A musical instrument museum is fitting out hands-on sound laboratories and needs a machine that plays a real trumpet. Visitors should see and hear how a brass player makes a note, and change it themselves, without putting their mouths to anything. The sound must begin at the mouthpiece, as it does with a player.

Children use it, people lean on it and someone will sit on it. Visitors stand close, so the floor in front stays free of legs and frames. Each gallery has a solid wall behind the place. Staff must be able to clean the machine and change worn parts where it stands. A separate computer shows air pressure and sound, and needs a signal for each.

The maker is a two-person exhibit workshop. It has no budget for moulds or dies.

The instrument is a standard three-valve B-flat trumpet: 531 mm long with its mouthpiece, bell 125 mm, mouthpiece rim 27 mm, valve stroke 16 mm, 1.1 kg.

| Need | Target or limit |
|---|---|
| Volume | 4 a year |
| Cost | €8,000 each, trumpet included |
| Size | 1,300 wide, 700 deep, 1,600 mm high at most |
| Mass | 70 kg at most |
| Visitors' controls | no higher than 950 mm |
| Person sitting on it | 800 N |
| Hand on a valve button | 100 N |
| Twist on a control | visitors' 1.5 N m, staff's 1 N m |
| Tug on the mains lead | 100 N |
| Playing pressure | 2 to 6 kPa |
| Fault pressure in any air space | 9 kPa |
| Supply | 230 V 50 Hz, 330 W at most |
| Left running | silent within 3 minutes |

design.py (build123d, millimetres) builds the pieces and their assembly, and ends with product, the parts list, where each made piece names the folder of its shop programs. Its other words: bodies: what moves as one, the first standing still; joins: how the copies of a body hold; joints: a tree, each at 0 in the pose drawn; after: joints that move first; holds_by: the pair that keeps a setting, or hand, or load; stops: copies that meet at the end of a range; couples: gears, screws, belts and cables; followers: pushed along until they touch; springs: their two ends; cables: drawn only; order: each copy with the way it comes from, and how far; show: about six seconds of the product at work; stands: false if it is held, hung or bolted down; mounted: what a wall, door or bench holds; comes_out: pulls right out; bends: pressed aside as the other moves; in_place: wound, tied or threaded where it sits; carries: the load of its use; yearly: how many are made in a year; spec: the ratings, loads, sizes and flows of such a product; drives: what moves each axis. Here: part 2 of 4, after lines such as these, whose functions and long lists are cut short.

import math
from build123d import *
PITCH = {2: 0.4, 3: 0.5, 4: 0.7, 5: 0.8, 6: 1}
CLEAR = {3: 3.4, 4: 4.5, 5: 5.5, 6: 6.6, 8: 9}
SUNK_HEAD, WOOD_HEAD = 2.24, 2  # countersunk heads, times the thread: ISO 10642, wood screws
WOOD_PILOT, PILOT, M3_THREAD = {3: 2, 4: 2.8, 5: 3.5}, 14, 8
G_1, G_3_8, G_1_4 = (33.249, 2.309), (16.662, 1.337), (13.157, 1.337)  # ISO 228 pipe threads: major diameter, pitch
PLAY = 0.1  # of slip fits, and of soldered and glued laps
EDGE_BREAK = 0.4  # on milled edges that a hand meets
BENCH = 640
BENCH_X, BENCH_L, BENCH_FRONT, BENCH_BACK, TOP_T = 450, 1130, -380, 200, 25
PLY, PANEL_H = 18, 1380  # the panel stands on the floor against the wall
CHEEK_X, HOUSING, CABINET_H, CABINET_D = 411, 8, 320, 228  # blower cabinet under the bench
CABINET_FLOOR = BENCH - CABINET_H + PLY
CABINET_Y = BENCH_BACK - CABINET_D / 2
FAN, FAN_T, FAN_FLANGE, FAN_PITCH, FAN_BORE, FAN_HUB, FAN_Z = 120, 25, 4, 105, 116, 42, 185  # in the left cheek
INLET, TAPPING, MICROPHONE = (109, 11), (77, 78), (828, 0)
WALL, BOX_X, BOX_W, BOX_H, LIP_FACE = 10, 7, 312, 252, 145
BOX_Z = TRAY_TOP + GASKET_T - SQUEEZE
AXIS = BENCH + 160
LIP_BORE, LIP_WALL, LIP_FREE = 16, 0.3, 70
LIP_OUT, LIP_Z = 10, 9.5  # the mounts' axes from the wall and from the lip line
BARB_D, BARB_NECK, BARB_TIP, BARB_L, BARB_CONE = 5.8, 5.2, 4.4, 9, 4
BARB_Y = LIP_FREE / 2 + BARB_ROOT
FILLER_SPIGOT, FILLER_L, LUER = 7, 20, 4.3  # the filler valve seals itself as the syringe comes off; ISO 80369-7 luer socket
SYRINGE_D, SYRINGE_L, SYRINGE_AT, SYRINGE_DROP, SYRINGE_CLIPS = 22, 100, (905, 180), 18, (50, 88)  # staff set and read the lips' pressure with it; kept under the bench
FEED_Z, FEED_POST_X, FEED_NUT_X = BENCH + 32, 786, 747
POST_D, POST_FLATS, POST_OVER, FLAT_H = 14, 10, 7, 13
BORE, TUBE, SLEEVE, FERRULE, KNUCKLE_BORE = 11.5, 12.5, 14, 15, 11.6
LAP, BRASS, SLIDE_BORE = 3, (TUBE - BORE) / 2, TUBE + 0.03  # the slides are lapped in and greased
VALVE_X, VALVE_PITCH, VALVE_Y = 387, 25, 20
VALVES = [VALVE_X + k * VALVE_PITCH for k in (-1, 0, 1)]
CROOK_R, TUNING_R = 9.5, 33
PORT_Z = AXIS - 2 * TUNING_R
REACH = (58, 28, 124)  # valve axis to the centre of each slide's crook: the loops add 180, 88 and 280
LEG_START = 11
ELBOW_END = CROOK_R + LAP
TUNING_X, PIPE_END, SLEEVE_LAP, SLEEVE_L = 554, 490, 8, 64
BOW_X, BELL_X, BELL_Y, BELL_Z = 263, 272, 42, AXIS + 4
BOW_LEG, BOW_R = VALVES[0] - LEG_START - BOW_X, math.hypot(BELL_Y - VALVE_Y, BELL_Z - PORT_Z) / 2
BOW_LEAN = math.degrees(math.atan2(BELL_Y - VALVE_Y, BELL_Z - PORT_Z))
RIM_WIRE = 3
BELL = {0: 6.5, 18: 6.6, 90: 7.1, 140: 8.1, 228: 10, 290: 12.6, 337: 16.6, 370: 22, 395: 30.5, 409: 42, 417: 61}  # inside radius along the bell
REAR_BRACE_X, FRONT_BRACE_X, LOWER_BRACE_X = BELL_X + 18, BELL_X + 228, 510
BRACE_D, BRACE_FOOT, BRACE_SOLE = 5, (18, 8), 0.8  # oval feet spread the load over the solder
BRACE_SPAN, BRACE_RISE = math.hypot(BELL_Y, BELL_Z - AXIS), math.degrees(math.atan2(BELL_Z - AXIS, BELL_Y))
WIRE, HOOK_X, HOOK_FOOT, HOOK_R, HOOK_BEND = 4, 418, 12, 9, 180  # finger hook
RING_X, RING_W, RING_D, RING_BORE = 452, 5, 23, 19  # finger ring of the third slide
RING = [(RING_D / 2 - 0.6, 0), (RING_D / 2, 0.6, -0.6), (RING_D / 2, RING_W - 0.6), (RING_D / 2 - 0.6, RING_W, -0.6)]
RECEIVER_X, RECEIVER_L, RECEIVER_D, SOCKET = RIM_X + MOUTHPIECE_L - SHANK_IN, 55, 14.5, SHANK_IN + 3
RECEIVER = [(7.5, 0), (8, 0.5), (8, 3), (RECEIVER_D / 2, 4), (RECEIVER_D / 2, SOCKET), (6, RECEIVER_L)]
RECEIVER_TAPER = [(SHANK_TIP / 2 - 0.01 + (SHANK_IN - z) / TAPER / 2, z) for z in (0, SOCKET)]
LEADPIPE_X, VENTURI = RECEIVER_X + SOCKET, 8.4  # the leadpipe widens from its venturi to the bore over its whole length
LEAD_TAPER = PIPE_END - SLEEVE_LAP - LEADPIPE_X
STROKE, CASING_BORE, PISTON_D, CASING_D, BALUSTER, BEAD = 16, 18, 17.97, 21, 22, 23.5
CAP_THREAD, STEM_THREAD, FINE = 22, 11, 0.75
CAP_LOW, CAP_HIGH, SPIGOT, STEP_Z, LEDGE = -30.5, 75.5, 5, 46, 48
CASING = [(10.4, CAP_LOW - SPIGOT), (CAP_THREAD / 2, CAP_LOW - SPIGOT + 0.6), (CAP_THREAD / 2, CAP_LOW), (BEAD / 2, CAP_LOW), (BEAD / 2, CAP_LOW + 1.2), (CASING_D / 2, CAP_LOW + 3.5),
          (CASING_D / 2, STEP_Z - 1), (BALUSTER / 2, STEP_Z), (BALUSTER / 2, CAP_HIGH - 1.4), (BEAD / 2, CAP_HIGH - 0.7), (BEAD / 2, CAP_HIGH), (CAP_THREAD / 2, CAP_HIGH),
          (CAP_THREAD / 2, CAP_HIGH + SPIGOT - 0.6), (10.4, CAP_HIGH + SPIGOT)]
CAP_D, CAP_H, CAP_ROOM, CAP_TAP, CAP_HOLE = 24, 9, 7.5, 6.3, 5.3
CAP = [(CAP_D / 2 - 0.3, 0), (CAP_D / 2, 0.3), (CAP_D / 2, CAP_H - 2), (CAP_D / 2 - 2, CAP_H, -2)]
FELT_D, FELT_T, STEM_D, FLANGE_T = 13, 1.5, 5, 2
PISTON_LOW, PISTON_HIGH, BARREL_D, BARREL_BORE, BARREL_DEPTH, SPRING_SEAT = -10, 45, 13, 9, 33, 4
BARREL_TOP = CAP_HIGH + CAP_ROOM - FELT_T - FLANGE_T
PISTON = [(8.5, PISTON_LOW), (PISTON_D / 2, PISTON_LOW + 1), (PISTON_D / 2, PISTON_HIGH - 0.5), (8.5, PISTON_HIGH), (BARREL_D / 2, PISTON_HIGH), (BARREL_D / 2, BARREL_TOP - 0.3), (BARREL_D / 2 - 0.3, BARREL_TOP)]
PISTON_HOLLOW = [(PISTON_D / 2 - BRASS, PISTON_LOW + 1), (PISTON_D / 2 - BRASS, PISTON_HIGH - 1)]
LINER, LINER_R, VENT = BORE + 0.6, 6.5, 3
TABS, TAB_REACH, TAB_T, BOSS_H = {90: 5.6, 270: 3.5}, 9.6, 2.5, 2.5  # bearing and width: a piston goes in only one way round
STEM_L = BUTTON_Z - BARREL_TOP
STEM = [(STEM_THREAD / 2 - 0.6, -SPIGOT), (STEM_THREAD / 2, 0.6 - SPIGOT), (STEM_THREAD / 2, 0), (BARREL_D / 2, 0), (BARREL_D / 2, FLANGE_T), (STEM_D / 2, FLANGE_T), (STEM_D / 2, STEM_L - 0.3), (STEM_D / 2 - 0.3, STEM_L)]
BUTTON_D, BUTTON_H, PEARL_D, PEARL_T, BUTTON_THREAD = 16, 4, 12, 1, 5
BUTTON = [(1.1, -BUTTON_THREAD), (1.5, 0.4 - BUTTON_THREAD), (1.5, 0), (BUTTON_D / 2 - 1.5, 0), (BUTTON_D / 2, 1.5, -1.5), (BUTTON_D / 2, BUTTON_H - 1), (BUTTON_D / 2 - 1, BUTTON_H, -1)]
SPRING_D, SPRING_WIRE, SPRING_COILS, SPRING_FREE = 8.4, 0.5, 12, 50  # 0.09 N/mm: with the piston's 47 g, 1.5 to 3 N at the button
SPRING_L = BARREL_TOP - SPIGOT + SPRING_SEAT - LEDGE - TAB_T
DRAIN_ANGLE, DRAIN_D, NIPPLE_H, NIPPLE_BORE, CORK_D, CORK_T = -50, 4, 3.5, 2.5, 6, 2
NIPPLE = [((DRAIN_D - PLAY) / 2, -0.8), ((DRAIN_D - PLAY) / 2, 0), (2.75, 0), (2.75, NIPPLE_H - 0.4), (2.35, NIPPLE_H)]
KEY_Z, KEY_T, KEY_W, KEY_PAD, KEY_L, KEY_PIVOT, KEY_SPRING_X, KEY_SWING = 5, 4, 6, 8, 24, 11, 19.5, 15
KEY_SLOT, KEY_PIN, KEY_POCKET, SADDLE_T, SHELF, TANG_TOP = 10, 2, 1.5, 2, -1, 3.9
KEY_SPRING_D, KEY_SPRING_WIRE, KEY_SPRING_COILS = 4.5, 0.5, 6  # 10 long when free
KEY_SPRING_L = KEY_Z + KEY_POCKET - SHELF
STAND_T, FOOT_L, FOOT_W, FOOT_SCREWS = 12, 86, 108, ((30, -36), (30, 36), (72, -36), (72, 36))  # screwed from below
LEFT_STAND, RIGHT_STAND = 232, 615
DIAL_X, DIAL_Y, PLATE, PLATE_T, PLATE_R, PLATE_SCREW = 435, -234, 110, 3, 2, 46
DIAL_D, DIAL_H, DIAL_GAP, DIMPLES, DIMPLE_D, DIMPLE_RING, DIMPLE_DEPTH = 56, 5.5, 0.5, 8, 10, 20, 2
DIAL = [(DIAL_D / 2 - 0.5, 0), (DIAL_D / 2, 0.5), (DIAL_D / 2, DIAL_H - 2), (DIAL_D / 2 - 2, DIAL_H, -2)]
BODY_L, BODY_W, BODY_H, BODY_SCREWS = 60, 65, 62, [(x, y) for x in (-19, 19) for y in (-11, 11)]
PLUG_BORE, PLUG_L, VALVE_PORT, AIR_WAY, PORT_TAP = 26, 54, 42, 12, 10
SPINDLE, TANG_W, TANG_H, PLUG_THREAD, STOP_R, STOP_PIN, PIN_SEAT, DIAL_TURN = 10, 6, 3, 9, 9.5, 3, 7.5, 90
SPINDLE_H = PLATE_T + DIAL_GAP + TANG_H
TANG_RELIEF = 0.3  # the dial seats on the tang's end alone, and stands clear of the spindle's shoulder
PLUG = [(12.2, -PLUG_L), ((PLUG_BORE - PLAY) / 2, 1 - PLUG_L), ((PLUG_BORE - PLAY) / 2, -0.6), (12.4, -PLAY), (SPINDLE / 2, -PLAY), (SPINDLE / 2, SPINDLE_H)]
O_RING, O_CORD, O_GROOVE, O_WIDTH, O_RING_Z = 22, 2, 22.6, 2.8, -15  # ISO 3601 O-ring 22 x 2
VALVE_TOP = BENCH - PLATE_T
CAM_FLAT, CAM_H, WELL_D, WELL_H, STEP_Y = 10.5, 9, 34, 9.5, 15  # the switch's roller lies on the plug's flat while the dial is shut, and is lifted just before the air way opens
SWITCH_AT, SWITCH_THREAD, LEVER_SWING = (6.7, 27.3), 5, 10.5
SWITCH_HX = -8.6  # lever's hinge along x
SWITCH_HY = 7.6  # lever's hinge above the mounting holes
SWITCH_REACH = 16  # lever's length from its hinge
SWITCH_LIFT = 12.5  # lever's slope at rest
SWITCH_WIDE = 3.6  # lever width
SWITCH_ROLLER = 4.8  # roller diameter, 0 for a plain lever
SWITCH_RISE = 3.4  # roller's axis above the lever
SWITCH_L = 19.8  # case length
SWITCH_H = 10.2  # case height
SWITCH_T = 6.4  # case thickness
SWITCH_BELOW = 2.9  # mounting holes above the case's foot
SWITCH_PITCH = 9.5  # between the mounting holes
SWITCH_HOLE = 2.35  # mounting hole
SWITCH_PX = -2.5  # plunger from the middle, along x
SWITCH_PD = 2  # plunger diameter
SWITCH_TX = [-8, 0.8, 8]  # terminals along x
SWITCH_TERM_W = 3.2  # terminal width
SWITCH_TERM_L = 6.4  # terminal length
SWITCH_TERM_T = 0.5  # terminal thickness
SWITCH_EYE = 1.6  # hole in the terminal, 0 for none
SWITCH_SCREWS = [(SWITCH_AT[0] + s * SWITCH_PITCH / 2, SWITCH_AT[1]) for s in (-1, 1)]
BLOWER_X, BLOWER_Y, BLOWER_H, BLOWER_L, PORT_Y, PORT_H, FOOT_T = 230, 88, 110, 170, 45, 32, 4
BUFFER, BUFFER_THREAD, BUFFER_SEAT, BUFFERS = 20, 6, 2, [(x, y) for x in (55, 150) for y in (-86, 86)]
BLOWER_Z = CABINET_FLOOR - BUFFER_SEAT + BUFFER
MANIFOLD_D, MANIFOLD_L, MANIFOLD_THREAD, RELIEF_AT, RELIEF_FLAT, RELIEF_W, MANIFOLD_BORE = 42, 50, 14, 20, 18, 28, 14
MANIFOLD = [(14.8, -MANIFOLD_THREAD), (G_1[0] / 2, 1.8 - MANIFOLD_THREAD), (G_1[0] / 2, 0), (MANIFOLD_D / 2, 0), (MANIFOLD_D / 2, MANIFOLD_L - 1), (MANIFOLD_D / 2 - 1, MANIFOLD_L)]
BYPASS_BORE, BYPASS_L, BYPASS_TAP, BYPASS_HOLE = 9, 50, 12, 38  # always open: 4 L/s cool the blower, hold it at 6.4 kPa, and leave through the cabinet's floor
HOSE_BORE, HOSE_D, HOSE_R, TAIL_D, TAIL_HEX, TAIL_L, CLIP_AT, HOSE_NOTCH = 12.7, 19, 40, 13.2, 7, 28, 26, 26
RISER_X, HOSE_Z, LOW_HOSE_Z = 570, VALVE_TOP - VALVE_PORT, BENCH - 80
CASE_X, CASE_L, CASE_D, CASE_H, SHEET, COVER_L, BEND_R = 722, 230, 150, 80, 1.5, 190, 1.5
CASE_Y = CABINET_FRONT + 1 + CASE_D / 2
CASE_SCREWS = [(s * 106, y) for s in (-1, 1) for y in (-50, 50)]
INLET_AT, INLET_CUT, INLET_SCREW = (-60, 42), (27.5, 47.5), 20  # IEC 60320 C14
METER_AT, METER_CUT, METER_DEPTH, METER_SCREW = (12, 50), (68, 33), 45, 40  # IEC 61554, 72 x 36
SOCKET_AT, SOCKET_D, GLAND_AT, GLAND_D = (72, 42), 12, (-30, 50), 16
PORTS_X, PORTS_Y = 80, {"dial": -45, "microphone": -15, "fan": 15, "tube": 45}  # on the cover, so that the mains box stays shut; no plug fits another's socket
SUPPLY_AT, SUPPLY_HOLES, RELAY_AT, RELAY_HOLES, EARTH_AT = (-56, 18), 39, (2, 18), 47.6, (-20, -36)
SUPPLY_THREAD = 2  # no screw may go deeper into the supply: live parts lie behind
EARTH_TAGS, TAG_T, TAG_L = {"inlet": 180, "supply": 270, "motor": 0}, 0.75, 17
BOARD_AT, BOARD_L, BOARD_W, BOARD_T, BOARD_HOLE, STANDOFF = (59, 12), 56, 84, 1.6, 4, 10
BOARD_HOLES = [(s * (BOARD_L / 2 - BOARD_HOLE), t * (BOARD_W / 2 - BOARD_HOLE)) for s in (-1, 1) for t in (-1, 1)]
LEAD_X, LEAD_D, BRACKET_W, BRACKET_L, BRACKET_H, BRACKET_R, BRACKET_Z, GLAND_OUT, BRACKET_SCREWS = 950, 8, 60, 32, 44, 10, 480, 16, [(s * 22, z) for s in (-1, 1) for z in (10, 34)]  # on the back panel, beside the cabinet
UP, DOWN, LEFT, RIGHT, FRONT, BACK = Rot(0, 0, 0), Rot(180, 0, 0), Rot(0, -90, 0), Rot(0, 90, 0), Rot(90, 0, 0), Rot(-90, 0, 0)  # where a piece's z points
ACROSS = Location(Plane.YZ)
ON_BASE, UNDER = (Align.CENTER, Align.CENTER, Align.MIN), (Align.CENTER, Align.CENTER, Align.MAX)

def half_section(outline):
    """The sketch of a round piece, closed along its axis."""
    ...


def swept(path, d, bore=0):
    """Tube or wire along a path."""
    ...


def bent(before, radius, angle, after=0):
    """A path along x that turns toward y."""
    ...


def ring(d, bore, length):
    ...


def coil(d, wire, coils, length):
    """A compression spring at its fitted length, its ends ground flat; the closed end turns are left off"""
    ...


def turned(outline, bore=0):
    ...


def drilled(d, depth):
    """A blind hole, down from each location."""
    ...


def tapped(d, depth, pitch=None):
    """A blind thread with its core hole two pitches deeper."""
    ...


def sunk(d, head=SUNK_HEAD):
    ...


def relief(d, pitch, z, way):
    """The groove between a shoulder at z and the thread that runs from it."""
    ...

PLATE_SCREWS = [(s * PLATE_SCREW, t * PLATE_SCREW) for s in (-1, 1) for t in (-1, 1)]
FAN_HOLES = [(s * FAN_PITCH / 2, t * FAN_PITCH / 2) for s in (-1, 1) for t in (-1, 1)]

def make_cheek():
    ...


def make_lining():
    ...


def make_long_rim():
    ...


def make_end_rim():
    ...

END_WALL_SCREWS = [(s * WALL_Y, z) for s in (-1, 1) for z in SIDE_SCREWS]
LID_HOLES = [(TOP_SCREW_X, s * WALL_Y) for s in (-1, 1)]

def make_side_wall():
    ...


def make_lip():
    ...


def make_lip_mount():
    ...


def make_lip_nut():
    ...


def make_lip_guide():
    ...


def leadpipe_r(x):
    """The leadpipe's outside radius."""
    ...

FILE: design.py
def make_receiver():
    with BuildPart() as receiver:
        revolve(half_section(RECEIVER), Axis.Z)
        revolve(half_section(RECEIVER_TAPER + [(leadpipe_r(RECEIVER_X + z), z) for z in (SOCKET, RECEIVER_L)]), Axis.Z, mode=Mode.SUBTRACT)
    return receiver.part


LEADPIPE_L, LOWER_PIPE_L = PIPE_END - LEADPIPE_X, PIPE_END - VALVES[2] - ELBOW_END
FIRST_TUBE_L, FIRST_LEG_L = REACH[0] - 2 * LAP - ELBOW_END, REACH[0] - LAP - ELBOW_END - 0.5
SECOND_LEG_L, THIRD_LEG_L = REACH[1] - LAP - LEG_START, REACH[2] - LAP - LEG_START
THIRD_SLEEVE_L = REACH[2] - REACH[1] + LAP - 0.5  # the third slide's upper leg runs outside, and carries the ring
DRAIN = Pos(0, TUNING_R) * Rot(0, 0, DRAIN_ANGLE) * Pos(TUNING_R + TUBE / 2, 0) * Location(Plane(origin=(0, 0, 0), x_dir=(0, 1, 0), z_dir=(1, 0, 0)))


def make_leadpipe():
    inside = [(VENTURI / 2, 0), (BORE / 2, LEAD_TAPER), (BORE / 2, LEADPIPE_L)]
    with BuildPart() as pipe:
        revolve(half_section([(r + BRASS, z) for r, z in inside]), Axis.Z)
        revolve(half_section(inside), Axis.Z, mode=Mode.SUBTRACT)
    return pipe.part


def make_lower_pipe():
    return ring(TUBE, BORE, LOWER_PIPE_L)


def make_tuning_sleeve():
    return ring(SLEEVE, SLIDE_BORE, SLEEVE_L)


def make_tuning_crook():
    with BuildPart() as crook:
        add(swept(bent(TUNING_X - PIPE_END, TUNING_R, 180, TUNING_X - PIPE_END), TUBE, BORE))
        with Locations(DRAIN):
            drilled(DRAIN_D, 2)
    return crook.part


def make_crook():
    return swept(bent(LAP, CROOK_R, 180, LAP), TUBE, BORE)


def make_elbow():
    with BuildPart() as elbow:
        add(swept(bent(LAP + 1, CROOK_R, 90, LAP), TUBE, BORE))
        with Locations((CROOK_R - VALVE_Y, 0)):
            Hole(CASING_D / 2)
    return elbow.part


FERRULE_OUTLINE = [(FERRULE / 2 - 0.3, -LAP), (FERRULE / 2, 0.3 - LAP), (FERRULE / 2, LAP - 0.3), (FERRULE / 2 - 0.3, LAP)]


def make_ferrule():
    return turned(FERRULE_OUTLINE, TUBE + PLAY)


def make_bell_ferrule():
    return turned(FERRULE_OUTLINE, 2 * (BELL[0] + BRASS) + PLAY)


def make_step_ferrule():
    with BuildPart() as ferrule:
        revolve(half_section(FERRULE_OUTLINE), Axis.Z)
        Hole((TUBE + PLAY) / 2)
        with Locations((0, 0, LAP)):
            drilled(SLEEVE + PLAY, LAP)
    return ferrule.part


def coped(bore, length, casings):
    """A tube along z whose ends sit on the casings at those places."""
    with BuildPart() as tube:
        add(ring(SLEEVE, bore, length))
        with Locations(*[Pos(0, 0, z) * FRONT for z in casings]):
            Hole(CASING_D / 2)
    return tube.part


def make_knuckle():
    return coped(KNUCKLE_BORE, VALVE_PITCH, (0, VALVE_PITCH))


def make_port_tube():
    return coped(SLIDE_BORE, REACH[1] - 2 * LAP, (0,))


def make_third_slide_tube():
    return coped(SLIDE_BORE, REACH[2] - 2 * LAP, (0,))


def make_third_slide_sleeve():
    return ring(SLEEVE, SLIDE_BORE, THIRD_SLEEVE_L)


def make_first_slide_tube():
    return ring(SLEEVE, SLIDE_BORE, FIRST_TUBE_L)


def make_first_slide_leg():
    return ring(TUBE, BORE, FIRST_LEG_L)


def make_second_slide_leg():
    return ring(TUBE, BORE, SECOND_LEG_L)


def make_third_slide_leg():
    return ring(TUBE, BORE, THIRD_LEG_L)


def under_foot(radius, x):
    """A tapered tube along x, as its way and its radii before and behind a brace's foot."""
    return RIGHT, radius(x - BRACE_FOOT[0]), radius(x + BRACE_FOOT[0])


def tube_at_foot(way, before, behind, sole=0):
    with BuildPart() as tube:
        with Locations(way):
            add(turned([(before + sole, -BRACE_FOOT[0]), (behind + sole, BRACE_FOOT[0])]))
    return tube.part


def brace(span, *tubes, feet=True):
    """A post along z from one tube's axis to the other's, coped to both."""
    ends = list(zip((UP, Pos(0, 0, span) * DOWN), tubes))
    soles = []
    for end, tube in ends * feet:
        with BuildPart() as sole:
            with BuildSketch():
                Ellipse(BRACE_FOOT[0] / 2, BRACE_FOOT[1] / 2)
            extrude(amount=span)
            add(tube_at_foot(*tube, BRACE_SOLE), mode=Mode.INTERSECT)
        soles.append(end * sole.part)
    with BuildPart() as post:
        Cylinder(BRACE_D / 2, span, align=ON_BASE)
        for sole in soles:
            add(sole)
        for end, tube in ends:
            with Locations(end):
                add(tube_at_foot(*tube), mode=Mode.SUBTRACT)
    return post.part


ON_CASING, ON_BALUSTER, ON_SLEEVE = (RIGHT, CASING_D / 2, CASING_D / 2), (FRONT, BALUSTER / 2, BALUSTER / 2), (RIGHT, SLEEVE / 2, SLEEVE / 2)
SLIDE_POST_L = 2 * CROOK_R - SLEEVE


def make_casing_spacer():
    return brace(VALVE_PITCH, ON_CASING, ON_CASING, feet=False)


def make_pipe_post():
    return brace(VALVE_Y, under_foot(leadpipe_r, VALVES[0]), ON_BALUSTER)


def make_third_pipe_post():
    return brace(VALVE_Y, under_foot(leadpipe_r, VALVES[2]), ON_BALUSTER)


def make_bell_post():
    return brace(BELL_Y - VALVE_Y, ON_BALUSTER, under_foot(bell_r, VALVES[2]))


def make_slide_post():
    return turned([(BRACE_D / 2, 0), (BRACE_D / 2, SLIDE_POST_L)])


def make_lower_brace():
    return brace(VALVE_Y, ON_SLEEVE, ON_SLEEVE)


def make_rear_brace():
    return brace(BRACE_SPAN, under_foot(leadpipe_r, REAR_BRACE_X), under_foot(bell_r, REAR_BRACE_X))


def make_front_brace():
    return brace(BRACE_SPAN, ON_SLEEVE, under_foot(bell_r, FRONT_BRACE_X))


def make_finger_hook():
    return swept(bent(HOOK_FOOT, HOOK_R, HOOK_BEND), WIRE)


def make_slide_ring():
    return turned(RING, RING_BORE)


# ---- Trumpet: valves. Ports are (bearing from +x, height)

PORTS = [(0, 0), (180, 0), (270, 0)]
CASING_PORTS, THIRD_CASING_PORTS = PORTS + [(270, 2 * CROOK_R)], PORTS + [(0, 2 * CROOK_R)]
LOOP_PORT = STROKE + 2 * CROOK_R
WAYS = [((0, 0), (180, 0)), ((0, STROKE), (270, LOOP_PORT)), ((270, STROKE), (180, STROKE))]  # of a piston, from port to port
THIRD_WAYS = [((270, 0), (180, 0)), ((180, STROKE), (0, LOOP_PORT)), ((270, STROKE), (0, STROKE))]


def outward(bearing, z):
    """A place on the valve's axis whose z points outward."""
    return Pos(0, 0, z) * Rot(0, 0, bearing) * RIGHT


def tabs(reach, play=0):
    """The valve guide's two tabs, or the grooves and slots that take them."""
    with BuildSketch() as outline:
        for bearing, width in TABS.items():
            Rectangle(reach + 1, width + play, rotation=bearing, align=(Align.MIN, Align.CENTER))
        Circle(reach, mode=Mode.INTERSECT)
    return outline.sketch


def casing(ports):
    with BuildPart() as tube:
        revolve(half_section(CASING), Axis.Z)
        relief(CAP_THREAD, FINE, CAP_LOW, -1)
        relief(CAP_THREAD, FINE, CAP_HIGH, 1)
        Hole(CASING_BORE / 2)
        with Locations(*[outward(*port) for port in ports]):
            Cylinder(BORE / 2, CASING_D, align=ON_BASE, mode=Mode.SUBTRACT)
        extrude(Pos(0, 0, LEDGE) * tabs(TAB_REACH + PLAY, 2 * PLAY), CAP_HIGH, (0, 0, 1), mode=Mode.SUBTRACT)
    return tube.part


def make_casing():
    return casing(CASING_PORTS)


def make_third_casing():
    return casing(THIRD_CASING_PORTS)


def liner(ports, d):
    middle = Vector(0, 0, (ports[0][1] + ports[1][1]) / 2)
    start, end = [(outward(*port) * Pos(0, 0, CASING_BORE / 2)).position * 2 - middle for port in ports]
    with BuildLine() as path:
        if abs(ports[0][0] - ports[1][0]) == 180:
            Line(start, end)
        else:
            FilletPolyline(start, middle, end, radius=LINER_R)
    return swept(path.wire(), d)


def piston(onward, rising, returning):
    """A thin tube with three full-bore liners. Up, the lowest leads on; down, the other two lead to the loop and back, the rising one dented where it passes its neighbour."""
    with BuildPart() as hollow:
        revolve(half_section(PISTON_HOLLOW), Axis.Z)
        for ports in (onward, rising, returning):
            add(liner(ports, LINER), mode=Mode.SUBTRACT)
    with BuildPart() as dented:
        add(liner(rising, BORE))
        add(liner(returning, LINER), mode=Mode.SUBTRACT)
    with BuildPart() as plug:
        revolve(half_section(PISTON), Axis.Z)
        for room in (hollow.part, dented.part, liner(onward, BORE), liner(returning, BORE)):
            add(room, mode=Mode.SUBTRACT)
        with Locations((0, 0, BARREL_TOP)):
            drilled(BARREL_BORE, BARREL_DEPTH)
            drilled(STEM_THREAD, SPIGOT + FINE)
            drilled(VENT, BARREL_TOP - PISTON_HIGH + 2)
        with Locations(Pos(0, 0, PISTON_LOW) * DOWN):
            drilled(VENT, 2)
        extrude(Pos(0, 0, LEDGE - 0.5) * tabs(BARREL_D, 2 * PLAY), STROKE + TAB_T + 1.5, (0, 0, 1), mode=Mode.SUBTRACT)
    return plug.part


def make_piston():
    return piston(*WAYS)


def make_third_piston():
    return piston(*THIRD_WAYS)


def make_valve_guide():
    # Its boss stands in the spring, which keeps it captive in the barrel
    with BuildPart() as guide:
        extrude(tabs(TAB_REACH), TAB_T, (0, 0, 1))
        Cylinder(BARREL_BORE / 2 - PLAY, TAB_T, align=ON_BASE)
        Cylinder(SPRING_D / 2 - SPRING_WIRE - PLAY, TAB_T + BOSS_H, align=ON_BASE)
    return guide.part


def make_valve_spring():
    return ring(SPRING_D, SPRING_D - 2 * SPRING_WIRE, SPRING_L)


def make_valve_stem():
    with BuildPart() as stem:
        revolve(half_section(STEM), Axis.Z)
        relief(STEM_THREAD, FINE, 0, -1)
        with Locations((0, 0, STEM_L)):
            tapped(3, BUTTON_THREAD + 1)
        with Locations(Pos(0, 0, -SPIGOT) * DOWN):
            drilled(SPRING_D + 0.2, SPRING_SEAT)
    return stem.part


def make_valve_cap():
    with BuildPart() as cap:
        revolve(half_section(CAP), Axis.Z)
        Hole(CAP_HOLE / 2)
        with Locations(DOWN):
            drilled(CAP_THREAD - FINE, CAP_ROOM)
            drilled(CAP_THREAD, CAP_TAP)
    return cap.part


def make_valve_felt():
    return ring(FELT_D, CAP_HOLE, FELT_T)


def make_button():
    with BuildPart() as button:
        revolve(half_section(BUTTON), Axis.Z)
        relief(3, PITCH[3], 0, -1)
        with Locations((0, 0, BUTTON_H)):
            drilled(PEARL_D, PEARL_T)
    return button.part


def make_pearl():
    return turned([((PEARL_D - PLAY) / 2, 0), ((PEARL_D - PLAY) / 2, PEARL_T)])


# ---- Trumpet: bell and water key


def bow_skin(wall):
    """The bow widens from the bore to the bell along its bend."""
    bend = Edge.make_three_point_arc((0, 0), (BOW_R, BOW_R), (0, 2 * BOW_R))
    with BuildPart() as skin:
        for t in [k / 12 for k in range(13)]:
            with BuildSketch(Plane(bend @ t, (0, 0, 1), bend % t)):
                Circle(BORE / 2 * (1 - t) + BELL[0] * t + wall)
        loft()
        for y, r, length in ((0, BORE / 2, BOW_LEG), (2 * BOW_R, BELL[0], BELL_X - BOW_X)):
            with Locations(Pos(0, y) * LEFT):
                Cylinder(r + wall, length, align=ON_BASE)
    return skin.part


def make_bell_bow():
    with BuildPart() as bow:
        add(bow_skin(BRASS))
        add(bow_skin(0), mode=Mode.SUBTRACT)
    return bow.part


def bell_line(off=0):
    """The bell's inside line as (radius, z), or one that lies so far outside it."""
    inside = Edge.make_spline([Vector(r, z) for z, r in BELL.items()])
    steps = [1 - (1 - k / 40) ** 2 for k in range(41)]
    return [inside @ t + (inside % t).rotate(Axis.Z, -90) * off for t in steps]


BELL_SKIN, RIM_WIRE_AT = bell_line(BRASS), bell_line(BRASS + RIM_WIRE / 2)[-1]


def bell_r(x):
    """The bell's outside radius."""
    a, b = next((a, b) for a, b in zip(BELL_SKIN, BELL_SKIN[1:]) if b.Y > x - BELL_X)
    return a.X + (b.X - a.X) * (x - BELL_X - a.Y) / (b.Y - a.Y)


def make_bell():
    with BuildPart() as bell:
        with BuildSketch(Plane.XZ):
            with BuildLine():
                inside, outside = Spline(bell_line()), Spline(BELL_SKIN)
                Line(inside @ 0, outside @ 0)
                Line(inside @ 1, outside @ 1)
            make_face()
        revolve(axis=Axis.Z)
    return bell.part


def make_rim_wire():
    # Lies behind the rim, which is not rolled round it
    with BuildPart() as wire:
        Torus(RIM_WIRE_AT.X, RIM_WIRE / 2)
    return wire.part


def make_drain_nipple():
    return turned(NIPPLE, NIPPLE_BORE)


def make_key_saddle():
    with BuildPart() as saddle:
        with BuildSketch():
            with Locations((KEY_PIVOT, KEY_Z + KEY_T / 2)):
                Circle(3)
                Rectangle(6, 20, align=(Align.CENTER, Align.MAX))
            with Locations((KEY_PIVOT, SHELF)):
                Rectangle(KEY_SPRING_X - KEY_PIVOT + 3, 10, align=(Align.MIN, Align.MAX))
            with Locations((KEY_SPRING_X, TANG_TOP)):
                Rectangle(SADDLE_T, 8, align=(Align.CENTER, Align.MAX))
            with Locations((0, -TUNING_R - TUBE / 2)):
                Circle(TUNING_R + TUBE / 2, mode=Mode.SUBTRACT)
            with Locations((KEY_PIVOT, KEY_Z + KEY_T / 2)):
                Circle((KEY_PIN + 2 * PLAY) / 2, mode=Mode.SUBTRACT)
        extrude(amount=SADDLE_T / 2, both=True)
    return saddle.part


def make_water_key():
    with BuildPart() as key:
        with BuildSketch() as outline:
            with Locations((KEY_L / 2, 0)):
                Rectangle(KEY_L, KEY_W)
            with Locations((0, 0), (KEY_L, 0)):
                Circle(KEY_PAD / 2)
            fillet([v for v in outline.vertices() if abs(abs(v.Y) - KEY_W / 2) < 0.01], 3)
            with Locations((KEY_PIVOT, 0)):
                SlotOverall(KEY_SLOT, SADDLE_T + 0.3, mode=Mode.SUBTRACT)
        extrude(amount=KEY_T)
        with Locations(DOWN):
            drilled(CORK_D + PLAY, 0.5)
        with Locations(Pos(KEY_SPRING_X, 0) * DOWN):
            drilled(KEY_SPRING_D + 0.2, KEY_POCKET)
        with Locations(Pos(KEY_PIVOT, 0, KEY_T / 2) * FRONT):
            Hole(KEY_PIN / 2)
    return key.part


def make_key_cork():
    return turned([(CORK_D / 2, 0), (CORK_D / 2, CORK_T)])


def make_key_spring():
    return coil(KEY_SPRING_D, KEY_SPRING_WIRE, KEY_SPRING_COILS, KEY_SPRING_L)


# ---- Air valve and manifold


def make_dial_plate():
    with BuildPart() as plate:
        with BuildSketch():
            RectangleRounded(PLATE, PLATE, PLATE_R)
            Circle((SPINDLE + 0.3) / 2, mode=Mode.SUBTRACT)
            SlotArc(Edge.make_circle(STOP_R, start_angle=0, end_angle=DIAL_TURN), STOP_PIN + 0.2, mode=Mode.SUBTRACT)
        extrude(amount=-PLATE_T)
        chamfer(plate.faces().sort_by(Axis.Z)[-1].outer_wire().edges(), EDGE_BREAK)
        with Locations(*BODY_SCREWS):
            sunk(3)
        with Locations(*PLATE_SCREWS):
            sunk(3, WOOD_HEAD)
    return plate.part


def make_valve_body():
    with BuildPart() as body:
        Box(BODY_L, BODY_W, BODY_H, align=UNDER)
        chamfer(body.edges(), EDGE_BREAK)
        drilled(PLUG_BORE, PLUG_L + PLAY)
        drilled(WELL_D, WELL_H)
        with Locations((0, STEP_Y)):
            Box(BODY_L, BODY_W, WELL_H, align=(Align.CENTER, Align.MIN, Align.MAX), mode=Mode.SUBTRACT)
        with Locations((0, 0, -WELL_H)):
            Cone(PLUG_BORE / 2, PLUG_BORE / 2 + 0.6, 1, align=UNDER, mode=Mode.SUBTRACT)
            with Locations(*SWITCH_SCREWS):
                tapped(2, SWITCH_THREAD)
        with Locations(*BODY_SCREWS):
            tapped(3, M3_THREAD)
        with Locations(Pos(-BODY_L / 2, 0, -VALVE_PORT) * LEFT, Pos(BODY_L / 2, 0, -VALVE_PORT) * RIGHT):
            tapped(G_3_8[0], PORT_TAP, G_3_8[1])
            drilled(AIR_WAY, BODY_L / 2)
    return body.part


def make_valve_plug():
    with BuildPart() as plug:
        revolve(half_section(PLUG), Axis.Z)
        with Locations((0, 0, O_RING_Z - O_WIDTH / 2)):
            add(ring(PLUG_BORE, O_GROOVE, O_WIDTH), mode=Mode.SUBTRACT)
        with BuildSketch(Plane.XY.offset(SPINDLE_H)):
            Circle(SPINDLE)
            SlotOverall(SPINDLE - 0.4, TANG_W, mode=Mode.SUBTRACT)
        extrude(amount=-TANG_H - TANG_RELIEF, mode=Mode.SUBTRACT)
        with Locations((0, CAM_FLAT)):
            Box(PLUG_BORE, PLUG_BORE, CAM_H, align=(Align.CENTER, Align.MIN, Align.MAX), mode=Mode.SUBTRACT)
        with Locations(Pos(0, 0, -VALVE_PORT) * FRONT):
            Hole(AIR_WAY / 2)
        with Locations((0, 0, SPINDLE_H)):
            tapped(3, PLUG_THREAD)
        with Locations((STOP_R, 0, -PLAY)):
            drilled(STOP_PIN, PIN_SEAT)
    return plug.part


def make_dial():
    with BuildPart() as dial:
        revolve(half_section(DIAL), Axis.Z)
        with BuildSketch():
            SlotOverall(SPINDLE - 0.4 + PLAY, TANG_W + PLAY)
        extrude(amount=TANG_H, mode=Mode.SUBTRACT)
        with Locations((0, 0, DIAL_H)):
            sunk(3)
        with Locations((0, 0, DIAL_H - DIMPLE_DEPTH + DIMPLE_D / 2)), PolarLocations(DIMPLE_RING, DIMPLES):
            Sphere(DIMPLE_D / 2, mode=Mode.SUBTRACT)
    return dial.part


def make_manifold():
    with BuildPart() as manifold:
        revolve(half_section(MANIFOLD), Axis.Z)
        relief(*G_1, 0, -1)
        Hole(MANIFOLD_BORE / 2)
        with Locations((0, 0, MANIFOLD_L)):
            tapped(G_3_8[0], PORT_TAP, G_3_8[1])
        with Locations(Pos(RELIEF_FLAT, 0, RELIEF_AT) * RIGHT):
            Box(RELIEF_W, MANIFOLD_D, MANIFOLD_D, align=ON_BASE, mode=Mode.SUBTRACT)
            drilled(G_1_4[0], RELIEF_FLAT)
        with Locations(Pos(-RELIEF_FLAT, 0, RELIEF_AT) * LEFT):
            Box(RELIEF_W, MANIFOLD_D, MANIFOLD_D, align=ON_BASE, mode=Mode.SUBTRACT)
            tapped(G_3_8[0], BYPASS_TAP, G_3_8[1])
    return manifold.part


# ---- Switch box and lead bracket


def folded(points, thickness, width):
    """Sheet along x whose middle line runs through these (y, z)."""
    with BuildPart() as sheet:
        with BuildSketch(Plane.YZ):
            with BuildLine() as middle:
                FilletPolyline(*points, radius=BEND_R + thickness / 2)
            trace(middle.line, line_width=thickness)
        extrude(amount=width / 2, both=True)
    return sheet.part


def around(at, places):
    return [(at[0] + x, at[1] + y) for x, y in places]


SUPPLY_SCREWS = around(SUPPLY_AT, [(0, s * SUPPLY_HOLES / 2) for s in (-1, 1)])
RELAY_SCREWS = around(RELAY_AT, [(0, s * RELAY_HOLES / 2) for s in (-1, 1)])
BOARD_SCREWS = around(BOARD_AT, BOARD_HOLES)
INLET_SCREWS = around(INLET_AT, [(s * INLET_SCREW, 0) for s in (-1, 1)])
METER_SCREWS = around(METER_AT, [(s * METER_SCREW, 0) for s in (-1, 1)])
COVER_H = CASE_H - SHEET


def case_floor():
    with BuildSketch() as holes:
        with Locations(*CASE_SCREWS, *RELAY_SCREWS, EARTH_AT):
            Circle(CLEAR[4] / 2)
        with Locations(*SUPPLY_SCREWS, *BOARD_SCREWS):
            Circle(CLEAR[3] / 2)
    return holes.sketch


def case_front():
    with BuildSketch() as holes:
        with Locations(INLET_AT):
            RectangleRounded(*INLET_CUT, 1)
        with Locations(*INLET_SCREWS, *METER_SCREWS):
            Circle(CLEAR[3] / 2)
        with Locations(METER_AT):
            Rectangle(*METER_CUT)
        with Locations(SOCKET_AT):
            Circle((SOCKET_D + 0.2) / 2)
    return holes.sketch


def case_back():
    with BuildSketch() as holes:
        with Locations(GLAND_AT):
            Circle((GLAND_D + 0.2) / 2)
    return holes.sketch


def make_switch_box():
    with BuildPart() as case:
        y = (CASE_D - SHEET) / 2
        add(folded([(-y, CASE_H), (-y, SHEET / 2), (y, SHEET / 2), (y, CASE_H)], SHEET, CASE_L))
        extrude(case_floor(), SHEET, (0, 0, 1), mode=Mode.SUBTRACT)
        extrude(Plane.XZ.offset(CASE_D / 2) * case_front(), SHEET, (0, 1, 0), mode=Mode.SUBTRACT)
        extrude(Plane.XZ.offset(-CASE_D / 2) * case_back(), SHEET, (0, -1, 0), mode=Mode.SUBTRACT)
    return case.part


COVER_W = CASE_D - 2 * (SHEET + BEND_R)
COVER_VENTS = [(x, y) for x in (-30, 30) for y in range(-60, 61, 15)]
COVER_VENT, COVER_PORTS = (36, 3), [(y, -PORTS_X) for y in PORTS_Y.values()]


def make_switch_box_cover():
    with BuildPart() as cover:
        y, low, high = (COVER_L - SHEET) / 2, SHEET / 2, COVER_H - SHEET / 2
        add(folded([(-CASE_L / 2, low), (-y, low), (-y, high), (y, high), (y, low), (CASE_L / 2, low)], SHEET, COVER_W))
        with Locations(*[(y, x) for x, y in CASE_SCREWS]):
            Hole(CLEAR[4] / 2)
        with BuildSketch(Plane.XY.offset(COVER_H)):
            with Locations(*COVER_VENTS):
                SlotOverall(*COVER_VENT)
            with Locations(*COVER_PORTS):
                Circle((SOCKET_D + 0.2) / 2)
        extrude(amount=-SHEET, mode=Mode.SUBTRACT)
    return cover.part


def make_lead_bracket():
    with BuildPart() as bracket:
        add(folded([(SHEET / 2, BRACKET_H), (SHEET / 2, SHEET / 2), (BRACKET_L, SHEET / 2)], SHEET, BRACKET_W))
        fillet(bracket.edges().filter_by(Axis.Z).group_by(Axis.Y)[-1], BRACKET_R)
        with Locations((0, GLAND_OUT)):
            Hole((GLAND_D + 0.2) / 2)
        with Locations(*[Pos(x, 0, z) * FRONT for x, z in BRACKET_SCREWS]):
            Hole(CLEAR[3] / 2)
    return bracket.part


def make_board():
    with BuildPart() as board:
        with BuildSketch():
            Rectangle(BOARD_L, BOARD_W)
            with Locations(*BOARD_HOLES):
                Circle(3.2 / 2, mode=Mode.SUBTRACT)
        extrude(amount=BOARD_T)
    return board.part


# ---- Bought parts


def screw(head, d, length, socket):
    """head: its outline from the shank up; socket: across the flats of its key."""
    with BuildPart() as bolt:
        revolve(half_section([(0.39 * d, -length), (d / 2, 0.12 * d - length), *head]), Axis.Z)
        with BuildSketch(Plane.XY.offset(head[-1][1])):
            RegularPolygon(socket / 2, 6, major_radius=False)
        extrude(amount=-0.4 * d, mode=Mode.SUBTRACT)
    return bolt.part


def cap_screw(d, length):
    r, key = {2: (1.9, 1.5), 4: (3.5, 3), 6: (5, 5)}[d]
    return screw([(d / 2, 0), (r, 0), (r, 0.9 * d), (r - 0.1 * d, d)], d, length, key)

def button_screw(d, length):
    r = {3: 2.85, 4: 3.8, 6: 5.25}[d]
    return screw([(d / 2, 0), (r, 0), (r, 0.08 * d), (0.42 * d, 0.55 * d, -1.1 * d)], d, length, 0.64 * d)


def pan_screw(d, length):
    return screw([(d / 2, 0), (0.97 * d, 0), (0.97 * d, 0.35 * d), (0.6 * d, 0.75 * d, -0.7 * d)], d, length, 0.6 * d)


def sunk_screw(d, length):
    return screw([(d / 2, (1 - SUNK_HEAD) * d / 2), (SUNK_HEAD * d / 2, 0)], d, length, 0.62 * d)


def wood_screw(d, length):
    with BuildPart() as bolt:
        revolve(half_section([(0.04 * d, -length), (d / 2, 1.2 * d - length), (d / 2, -d / 2), (WOOD_HEAD * d / 2, 0)]), Axis.Z)
        with PolarLocations(0, 2, angular_range=180):
            Box(d, 0.2 * d, 0.3 * d, align=UNDER, mode=Mode.SUBTRACT)
    return bolt.part


def nut(d, flats, height):
    with BuildPart() as hexagon:
        with BuildSketch():
            RegularPolygon(flats / 2, 6, major_radius=False)
            Circle(d / 2, mode=Mode.SUBTRACT)
        extrude(amount=height)
    return hexagon.part


def make_lock_nut():
    with BuildPart() as locking:
        add(nut(4, 7, 3.2))
        with Locations((0, 0, 3.2)):
            add(turned([(3.3, 0), (2.8, 1.8)], 4))
    return locking.part


def spring_pin(d, length):
    with BuildPart() as pin:
        revolve(half_section([(0.42 * d, 0), (d / 2, 0.15 * d), (d / 2, length - 0.15 * d), (0.42 * d, length)]), Axis.Z)
        Hole(0.3 * d)
        Box(d, 0.08 * d, length, align=(Align.MIN, Align.CENTER, Align.MIN), mode=Mode.SUBTRACT)
    return pin.part


def fitting(outline, bore, flats, height):
    """A turned body with a hexagon that stands on z = 0."""
    with BuildPart() as body:
        revolve(half_section(outline), Axis.Z)
        with BuildSketch():
            RegularPolygon(flats / 2, 6, major_radius=False)
        extrude(amount=height)
        if bore:
            Hole(bore / 2)
    return body.part


def make_hose_tail():
    barbs = [point for k in range(5) for point in ((TAIL_D / 2, 11 + 4.8 * k), (7.15, 11 + 4.8 * k))]
    return fitting([(G_3_8[0] / 2, -8), (G_3_8[0] / 2, 1), (TAIL_D / 2, 1), *barbs, (TAIL_D / 2, TAIL_HEX + TAIL_L)], 10, 19, TAIL_HEX)


def make_hose_clip():
    with BuildPart() as clip:
        with BuildSketch():
            Circle(HOSE_D / 2 + 0.5)
            with Locations((HOSE_D / 2 + 1, 0)):
                RectangleRounded(4, 6, 1)
            Circle(HOSE_D / 2 - 0.2, mode=Mode.SUBTRACT)
        extrude(amount=7)
    return clip.part


OUTLET = (BLOWER_X + BLOWER_L, BLOWER_Y - PORT_Y, BLOWER_Z + PORT_H)
TAILS = [Pos(OUTLET) * Pos(MANIFOLD_L, 0) * RIGHT, Pos(DIAL_X + BODY_L / 2, DIAL_Y, HOSE_Z) * RIGHT, Pos(DIAL_X - BODY_L / 2, DIAL_Y, HOSE_Z) * LEFT, Pos(*INLET, BENCH) * DOWN]
HOSE_ENDS = [(tail * Pos(0, 0, TAIL_HEX)).position for tail in TAILS]


def hose(*points):
    with BuildLine() as path:
        FilletPolyline(*points, radius=HOSE_R)
    return swept(path.wire(), HOSE_D, HOSE_BORE)


def make_blower_hose():
    return hose(HOSE_ENDS[0], (RISER_X, *OUTLET[1:]), (RISER_X, OUTLET[1], HOSE_Z), (RISER_X, DIAL_Y, HOSE_Z), HOSE_ENDS[1])


def make_mouth_hose():
    return hose(HOSE_ENDS[2], (DIAL_X - 120, DIAL_Y, HOSE_Z), (INLET[0], -130, LOW_HOSE_Z), (*INLET, LOW_HOSE_Z), HOSE_ENDS[3])


def make_blower():
    with BuildPart() as blower:
        with BuildSketch(Plane.YZ.offset(30)):
            with Locations((0, BLOWER_H)):
                Circle(52)
                with PolarLocations(54, 11, start_angle=-10, angular_range=220):
                    Rectangle(12, 3)
            with Locations((-PORT_Y, PORT_H), (PORT_Y, PORT_H)):
                Circle(PORT_H - 3)
            with Locations((0, FOOT_T / 2)):
                Rectangle(200, FOOT_T)
        extrude(amount=BLOWER_L - 30)
        with Locations(Pos(0, 0, BLOWER_H) * RIGHT):
            add(turned([(30, -32), (80, -30), (100, -10, -20), (100, 10), (80, 30, -20), (60, 30), (60, 34), (50, 34)]))
        with Locations(*[Pos(10, s * PORT_Y, PORT_H) * RIGHT for s in (-1, 1)]):
            Cylinder(PORT_H - 3, 20, align=ON_BASE)
        with Locations(Pos(0, 0, BLOWER_H) * RIGHT):
            add(turned([(88, -15), (88, 15), (7.1, 15), (7.1, 120)]), mode=Mode.SUBTRACT)
        with Locations((100, 0, BLOWER_H + 48)):
            Box(70, 64, 44, align=ON_BASE)
        with Locations(*[Pos(BLOWER_L, s * PORT_Y, PORT_H) * RIGHT for s in (-1, 1)]):
            drilled(G_1[0], MANIFOLD_THREAD + 4)
            drilled(26, BLOWER_L - 14)
        with Locations(*[(x, y, FOOT_T) for x, y in BUFFERS]):
            drilled(CLEAR[6], FOOT_T)
    return blower.part


def make_impeller():
    with BuildPart() as wheel:
        revolve(half_section([(62, -12), (62, -2), (85, -2), (85, 2), (62, 2), (62, 9), (7, 9), (7, 119)]), Axis.Z)
        with PolarLocations(73, 24):
            Box(24, 2, 18)
    return wheel.part


def make_fan():
    with BuildPart() as frame:
        with BuildSketch(Plane.XY, Plane.XY.offset(FAN_T - FAN_FLANGE)):
            RectangleRounded(FAN, FAN, 6)
        extrude(amount=FAN_FLANGE)
        Cylinder(FAN / 2 - 0.2, FAN_T, align=ON_BASE)
        Hole(FAN_BORE / 2)
        with Locations(*FAN_HOLES):
            Hole(4.3 / 2)
        Cylinder(FAN_HUB / 2, FAN_FLANGE - 0.5, align=ON_BASE)
        with PolarLocations(0, 2, angular_range=180):
            Box(FAN_BORE + 1, 4.4, FAN_FLANGE - 0.5, align=ON_BASE)
    return frame.part


def make_fan_rotor():
    with BuildPart() as blade:
        with Locations(Pos((FAN_HUB + FAN_BORE) / 4 - 2.5, 0, (FAN_T + FAN_FLANGE) / 2) * Rot(40, 0, 0)):
            Box((FAN_BORE - FAN_HUB) / 2, 26, 1.5)
    with BuildPart() as rotor:
        with Locations((0, 0, FAN_FLANGE)):
            Cylinder(FAN_HUB / 2, FAN_T - FAN_FLANGE - 0.5, align=ON_BASE)
        with PolarLocations(0, 7):
            add(blade.part)
    return rotor.part


def make_inlet_filter():
    with BuildPart() as can:
        add(fitting([(G_1[0] / 2, -MANIFOLD_THREAD), (G_1[0] / 2, 10), (30, 10), (32, 12, -2), (32, 76), (26, 82, -6)], 0, 36, 10))
        with Locations((0, 0, 70)):
            drilled(26, 70 + MANIFOLD_THREAD)
    return can.part


def make_relief_valve():
    return fitting([(G_1_4[0] / 2, -9), (G_1_4[0] / 2, 1), (9, 1), (9, 34), (7, 34), (7, 42)], 0, 19, 8)


def make_bypass_silencer():
    with BuildPart() as can:
        add(fitting([(G_3_8[0] / 2, -9), (G_3_8[0] / 2, 8), (14, 8), (15, 9), (15, BYPASS_L - 2), (13, BYPASS_L, -2)], BYPASS_BORE, 22, 6))
        with Locations((0, 0, BYPASS_L)):
            drilled(2 * BYPASS_BORE, BYPASS_L - 12)
    return can.part


def make_buffer():
    with BuildPart() as buffer:
        Cylinder(BUFFER / 2, BUFFER, align=ON_BASE)
        with Locations(DOWN, Pos(0, 0, BUFFER)):
            drilled(6, BUFFER_THREAD)
    return buffer.part


def make_push_in_fitting():
    return fitting([(2.5, -4), (2.5, 1), (4.9, 1), (4.9, 14.5), (3.2, 14.5), (3.2, 15.7), (4.6, 15.7), (4.6, 16.7)], 2.5, 10, 4)


def make_o_ring():
    with BuildPart() as cord:
        Torus((O_RING + O_CORD) / 2, O_CORD / 2)
    return cord.part


def make_gland():
    return fitting([(GLAND_D / 2, -8), (GLAND_D / 2, 3.5), (7.6, 3.5), (7.6, 5.5), (10.6, 5.5), (10.6, 19), (7.6, 25, -8)], LEAD_D, 19, 3.5)


def make_tube_union():
    return fitting([(SOCKET_D / 2, -14), (SOCKET_D / 2, 1), (5.5, 1), (5.5, 11), (3.2, 11), (3.2, 12.2), (4.6, 12.2), (4.6, 13.2)], 4, 14, 4)


def make_switch_case():
    top = SWITCH_H - SWITCH_BELOW
    with BuildPart() as case:
        with Locations((0, top - SWITCH_H / 2, SWITCH_T / 2)):
            Box(SWITCH_L, SWITCH_H, SWITCH_T)
        chamfer(case.edges().filter_by(Axis.Z), 0.4)
        with Locations((-SWITCH_PITCH / 2, 0, SWITCH_T / 2), (SWITCH_PITCH / 2, 0, SWITCH_T / 2)):
            Cylinder(SWITCH_HOLE / 2, SWITCH_T, mode=Mode.SUBTRACT)
        with Locations((SWITCH_PX, top - 1.4, SWITCH_T / 2)):
            Box(SWITCH_PD + 0.9, 2.8, SWITCH_PD + 0.1, mode=Mode.SUBTRACT)  # the plunger's guide
        with Locations((SWITCH_HX, SWITCH_HY, SWITCH_T / 2)):
            Cylinder(0.65, SWITCH_WIDE + 0.2, mode=Mode.SUBTRACT)  # groove for the lever's hinge
        with BuildSketch(Plane.XY.offset(SWITCH_T - 1.2)):
            with Locations((0, top - SWITCH_H / 2)):
                Rectangle(SWITCH_L, SWITCH_H)
                Rectangle(SWITCH_L - 0.4, SWITCH_H - 0.4, mode=Mode.SUBTRACT)
        extrude(amount=0.15, mode=Mode.SUBTRACT)  # joint of case and cover
    return case.part


def make_switch_lever():
    under = (SWITCH_PX - SWITCH_HX) * math.tan(math.radians(SWITCH_LIFT)) + SWITCH_HY  # the lever's height over the plunger
    foot = SWITCH_H - SWITCH_BELOW - 1
    with BuildPart() as lever:
        with Locations(Location((SWITCH_HX, SWITCH_HY, SWITCH_T / 2), (0, 0, SWITCH_LIFT))):
            Cylinder(0.6, SWITCH_WIDE)  # rolled end, the hinge
            with Locations((SWITCH_REACH / 2, 0, 0)):
                Box(SWITCH_REACH, 0.3, SWITCH_WIDE)
            if SWITCH_ROLLER:
                with Locations((SWITCH_REACH, SWITCH_RISE / 2 + 0.3, SWITCH_WIDE / 2 - 0.15), (SWITCH_REACH, SWITCH_RISE / 2 + 0.3, 0.15 - SWITCH_WIDE / 2)):
                    Box(2, SWITCH_RISE + 0.9, 0.3)  # ears
                with Locations((SWITCH_REACH, SWITCH_RISE, 0)):
                    Cylinder(SWITCH_ROLLER / 2, SWITCH_WIDE - 0.6)
                    Cylinder(0.6, SWITCH_WIDE + 0.4)
        with Locations(Location((SWITCH_PX, (under - 0.1 + foot) / 2, SWITCH_T / 2), (90, 0, 0))):
            Cylinder(SWITCH_PD / 2, under - 0.1 - foot)  # the plunger, which follows the lever
    return lever.part


def make_switch_terminals():
    with BuildPart() as tabs:
        with Locations(*[(x, -SWITCH_BELOW - SWITCH_TERM_L / 2, SWITCH_T / 2) for x in SWITCH_TX]):
            Box(SWITCH_TERM_T, SWITCH_TERM_L, SWITCH_TERM_W)
        if SWITCH_EYE:
            with Locations(*[Location((x, -SWITCH_BELOW - SWITCH_TERM_L + 2.2, SWITCH_T / 2), (0, 90, 0)) for x in SWITCH_TX]):
                Cylinder(SWITCH_EYE / 2, 2, mode=Mode.SUBTRACT)
    return tabs.part


def make_syringe():
    with BuildPart() as syringe:
        revolve(half_section([(LUER / 2, -10), (4, -8), (4, 0), (SYRINGE_D / 2, 0), (SYRINGE_D / 2, SYRINGE_L), (15, SYRINGE_L), (15, SYRINGE_L + 14), (4, SYRINGE_L + 14), (4, 170), (14, 170), (14, 182)]), Axis.Z)
        with Locations(Pos(0, 0, 20) * FRONT):
            add(turned([(4, 0), (4, 16), (20, 16), (20, 34)]))
    return syringe.part


def make_syringe_clip():
    with BuildPart() as clip:
        with BuildSketch(Plane.YZ):
            Rectangle(20, 2, align=(Align.CENTER, Align.MIN))
            Rectangle(6, SYRINGE_DROP, align=(Align.CENTER, Align.MIN))
            with Locations((0, SYRINGE_DROP)):
                Circle(SYRINGE_D / 2 + 1)
                Circle(SYRINGE_D / 2 - 0.2, mode=Mode.SUBTRACT)
                Rectangle(SYRINGE_D - 3, SYRINGE_D, align=(Align.CENTER, Align.MIN), mode=Mode.SUBTRACT)
        extrude(amount=8, both=True)
    return clip.part


INLET_PINS, INLET_TABS = -13.5, {"live": (-7, 14), "neutral": (7, 14), "earth": (0, -18)}


def make_mains_inlet():
    with BuildPart() as inlet:
        with BuildSketch():
            RectangleRounded(31, 51.5, 3)
            SlotOverall(50, 10)
        extrude(amount=3)
        with BuildSketch():
            RectangleRounded(INLET_CUT[0] - 0.4, INLET_CUT[1] - 0.4, 2)
        extrude(amount=-24)
        with Locations((0, 14, 3)):
            Box(17, 11, 3, align=ON_BASE)
        with Locations((0, INLET_PINS, 3)):
            Box(24, 16, 17, align=UNDER, mode=Mode.SUBTRACT)
        with Locations(*[(*tab, -24) for tab in INLET_TABS.values()]):
            Box(4.8, 0.8, 8, align=UNDER)
        with Locations((-INLET_SCREW, 0, 3), (INLET_SCREW, 0, 3)):
            sunk(3)
    return inlet.part


def make_mains_connector():
    with BuildPart() as plug:
        Box(24, 16, 17, align=UNDER)
        with BuildSketch():
            RectangleRounded(28, 20, 4)
        extrude(amount=28)
        Cone(7, 5.5, 48, align=ON_BASE)
    return plug.part


def make_power_supply():
    with BuildPart() as supply:
        Box(51, 62.5, 28, align=ON_BASE)
        with Locations((0, -62.5 / 2, 28)):
            Box(51, 28, 12, align=UNDER, mode=Mode.SUBTRACT)
        with Locations((0, -24, 16)), GridLocations(7.62, 1, 5, 1):
            Cylinder(2.7, 2, align=ON_BASE)
        with Locations(*[Pos(0, s * SUPPLY_HOLES / 2) * DOWN for s in (-1, 1)]):
            drilled(3, SUPPLY_THREAD)
    return supply.part


def make_relay():
    with BuildPart() as relay:
        Box(45, 60, 23, align=ON_BASE)
        with Locations((0, 0, 3)), GridLocations(1, 60, 1, 2):
            Box(12, 23, 20, align=ON_BASE, mode=Mode.SUBTRACT)
        with GridLocations(1, RELAY_HOLES, 1, 2):
            Hole(CLEAR[4] / 2)
        with Locations((0, 0, 23)), GridLocations(25.4, 44, 2, 2):
            Cylinder(3.5, 2, align=ON_BASE)
    return relay.part


def make_manometer():
    with BuildPart() as meter:
        Box(72, 36, 4, align=ON_BASE)
        with Locations((0, 0, 4)):
            Box(52, 18, 0.5, align=UNDER, mode=Mode.SUBTRACT)
        Box(METER_CUT[0] - 0.2, METER_CUT[1] - 0.2, METER_DEPTH, align=UNDER)
        with BuildSketch():
            SlotOverall(2 * METER_SCREW + 10, 10)
        extrude(amount=3)
        with Locations((-METER_SCREW, 0, 3), (METER_SCREW, 0, 3)):
            sunk(3)
        with Locations((10, 8, -METER_DEPTH)):
            Cylinder(1.5, 8, align=UNDER)
    return meter.part


def panel_socket(poles):
    with BuildPart() as socket:
        revolve(half_section([(SOCKET_D / 2, -6.5), (SOCKET_D / 2, -2), (7.5, -2), (7.5, 0), (SOCKET_D / 2, 0), (SOCKET_D / 2, 9.5)]), Axis.Z)
        with Locations((0, 0, 9.5)):
            drilled(9.6, 8)
        with PolarLocations(2.7, poles):
            Cylinder(0.45, 16)
    return socket.part


def cable_plug(poles):
    """From the same origin as its socket."""
    with BuildPart() as plug:
        revolve(half_section([(7.5, 4.5), (7.5, 13), (6.5, 13), (6.5, 27), (4.5, 29), (4.5, 35)]), Axis.Z)
        with Locations((0, 0, 9.5)):
            drilled(SOCKET_D, 5)
            Cylinder(9.3 / 2, 7.8, align=UNDER)
        with PolarLocations(2.7, poles):
            Cylinder(0.5, 17, mode=Mode.SUBTRACT)
    return plug.part


def make_earth_tag():
    with BuildPart() as tag:
        Cylinder(4, TAG_T, align=ON_BASE)
        with Locations((6, 0)):
            Box(6, 3.3, TAG_T, align=ON_BASE)
        with Locations(Pos(TAG_L - 10, 0, 2.15) * RIGHT):
            Cylinder(2.1, 10, align=ON_BASE)
        Hole(4.3 / 2)
    return tag.part


def make_lead_clip():
    with BuildPart() as clip:
        Box(20, 20, 2, align=ON_BASE)
        Box(8, 13, 13, align=ON_BASE)
        with Locations(Pos(0, 0, 6.5) * RIGHT):
            Hole((LEAD_D + 0.4) / 2)
    return clip.part


# ---- Places

SIDES = ((-1, FRONT), (1, BACK))
CHEEKS = [Pos(BENCH_X + s * CHEEK_X, CABINET_Y, BENCH - CABINET_H) * Rot(0, 0, 90 - s * 90) * ACROSS for s in (-1, 1)]
FAN_SEAT = CHEEKS[0] * Pos(0, FAN_Z, -PLY / 2) * DOWN
SEAMS = [Pos(BOX_X, y, BOX_Z + z) * LEFT for y, z in END_WALL_SCREWS] + [Pos(BOX_X + x, y, BOX_Z + BOX_H) for x, y in LID_HOLES]
MOUTH = Pos(LIP_FACE, 0, AXIS)
FILLER = MOUTH * Pos(LIP_OUT, -BARB_Y - BARB_L - 1, -LIP_Z) * ACROSS * Rot(0, 0, 180)
MOUNTS = [MOUTH * Pos(LIP_OUT, s * LIP_FREE / 2, z) * way for z in (LIP_Z, -LIP_Z) for s, way in SIDES]
SYRINGE = Pos(*SYRINGE_AT, BENCH - TOP_T - SYRINGE_DROP) * FRONT
FEED = Pos(FEED_POST_X - POST_FLATS / 2, 0, FEED_Z) * RIGHT
PIPE_SEAT, BELL_SEAT = Pos(LEFT_STAND, 0, AXIS) * ACROSS, Pos(RIGHT_STAND - STAND_T, BELL_Y, BELL_Z) * ACROSS
VALVE = [Pos(x, VALVE_Y, PORT_Z) for x in VALVES]
SLIDES = [Pos(VALVES[0], 0, PORT_Z) * Rot(0, 0, 180), VALVE[1] * Rot(0, 0, 270), VALVE[2]]
LOOP = (0, 2 * CROOK_R)
ELBOWS = [VALVE[k] * Pos(0, CROOK_R - VALVE_Y, z) * Rot(0, 0, -90) for k, z in ((0, LOOP[0]), (0, LOOP[1]), (2, 0))]
RING_FOOT = Pos(RING_X, VALVE_Y, PORT_Z + LOOP[1])
CROOK_ENDS = [place * Pos(reach - LAP, 0, z) for place, reach in zip(SLIDES, REACH) for z in LOOP]
TUNING = Pos(TUNING_X, 0, PORT_Z) * FRONT
KEY = TUNING * DRAIN
BOW = Pos(BOW_X, VALVE_Y, PORT_Z) * Rot(-BOW_LEAN, 0, 0) * Rot(0, 0, 180) * FRONT
AIR_VALVE = Pos(DIAL_X, DIAL_Y, VALVE_TOP)
SWITCH = AIR_VALVE * Pos(*SWITCH_AT, -WELL_H) * Rot(0, 0, 180)
CASE = Pos(CASE_X, CASE_Y, CABINET_FLOOR)
LEADS = ("dial", "microphone", "fan")
ON_COVER = {name: CASE * Pos(PORTS_X, y, CASE_H - SHEET) for name, y in PORTS_Y.items()}
TAGS = {name: Pos(*EARTH_AT, SHEET + k * TAG_T) * Rot(0, 0, turn) for k, (name, turn) in enumerate(EARTH_TAGS.items())}
BRACKET = Pos(LEAD_X, BENCH_BACK, BRACKET_Z) * DOWN
DIAL_LEAD_Y = -160
LEAD_CLIPS = [*[Pos(x, y, BENCH - TOP_T) * Rot(0, 0, turn) * DOWN for x, y, turn in ((800, -140, 0), (LEAD_X, -10, 90), (490, DIAL_LEAD_Y, 0))],
              Pos(LEAD_X, BENCH_BACK, 90) * FRONT * Rot(0, 0, 90)]  # the last one sits on the back panel


def on_front(x, z):
    return CASE * Pos(x, -CASE_D / 2, z) * FRONT


def on_back(x, z):
    return CASE * Pos(x, CASE_D / 2, z) * BACK


GLANDS = [BRACKET * Pos(0, GLAND_OUT, SHEET), on_back(*GLAND_AT)]

if __name__ == "__main__":
    cheek, lining, long_rim, end_rim, side_wall = make_cheek(), make_lining(), make_long_rim(), make_end_rim(), make_side_wall()
    lip, mount, lip_nut, lip_guide = make_lip(), make_lip_mount(), make_lip_nut(), make_lip_guide()
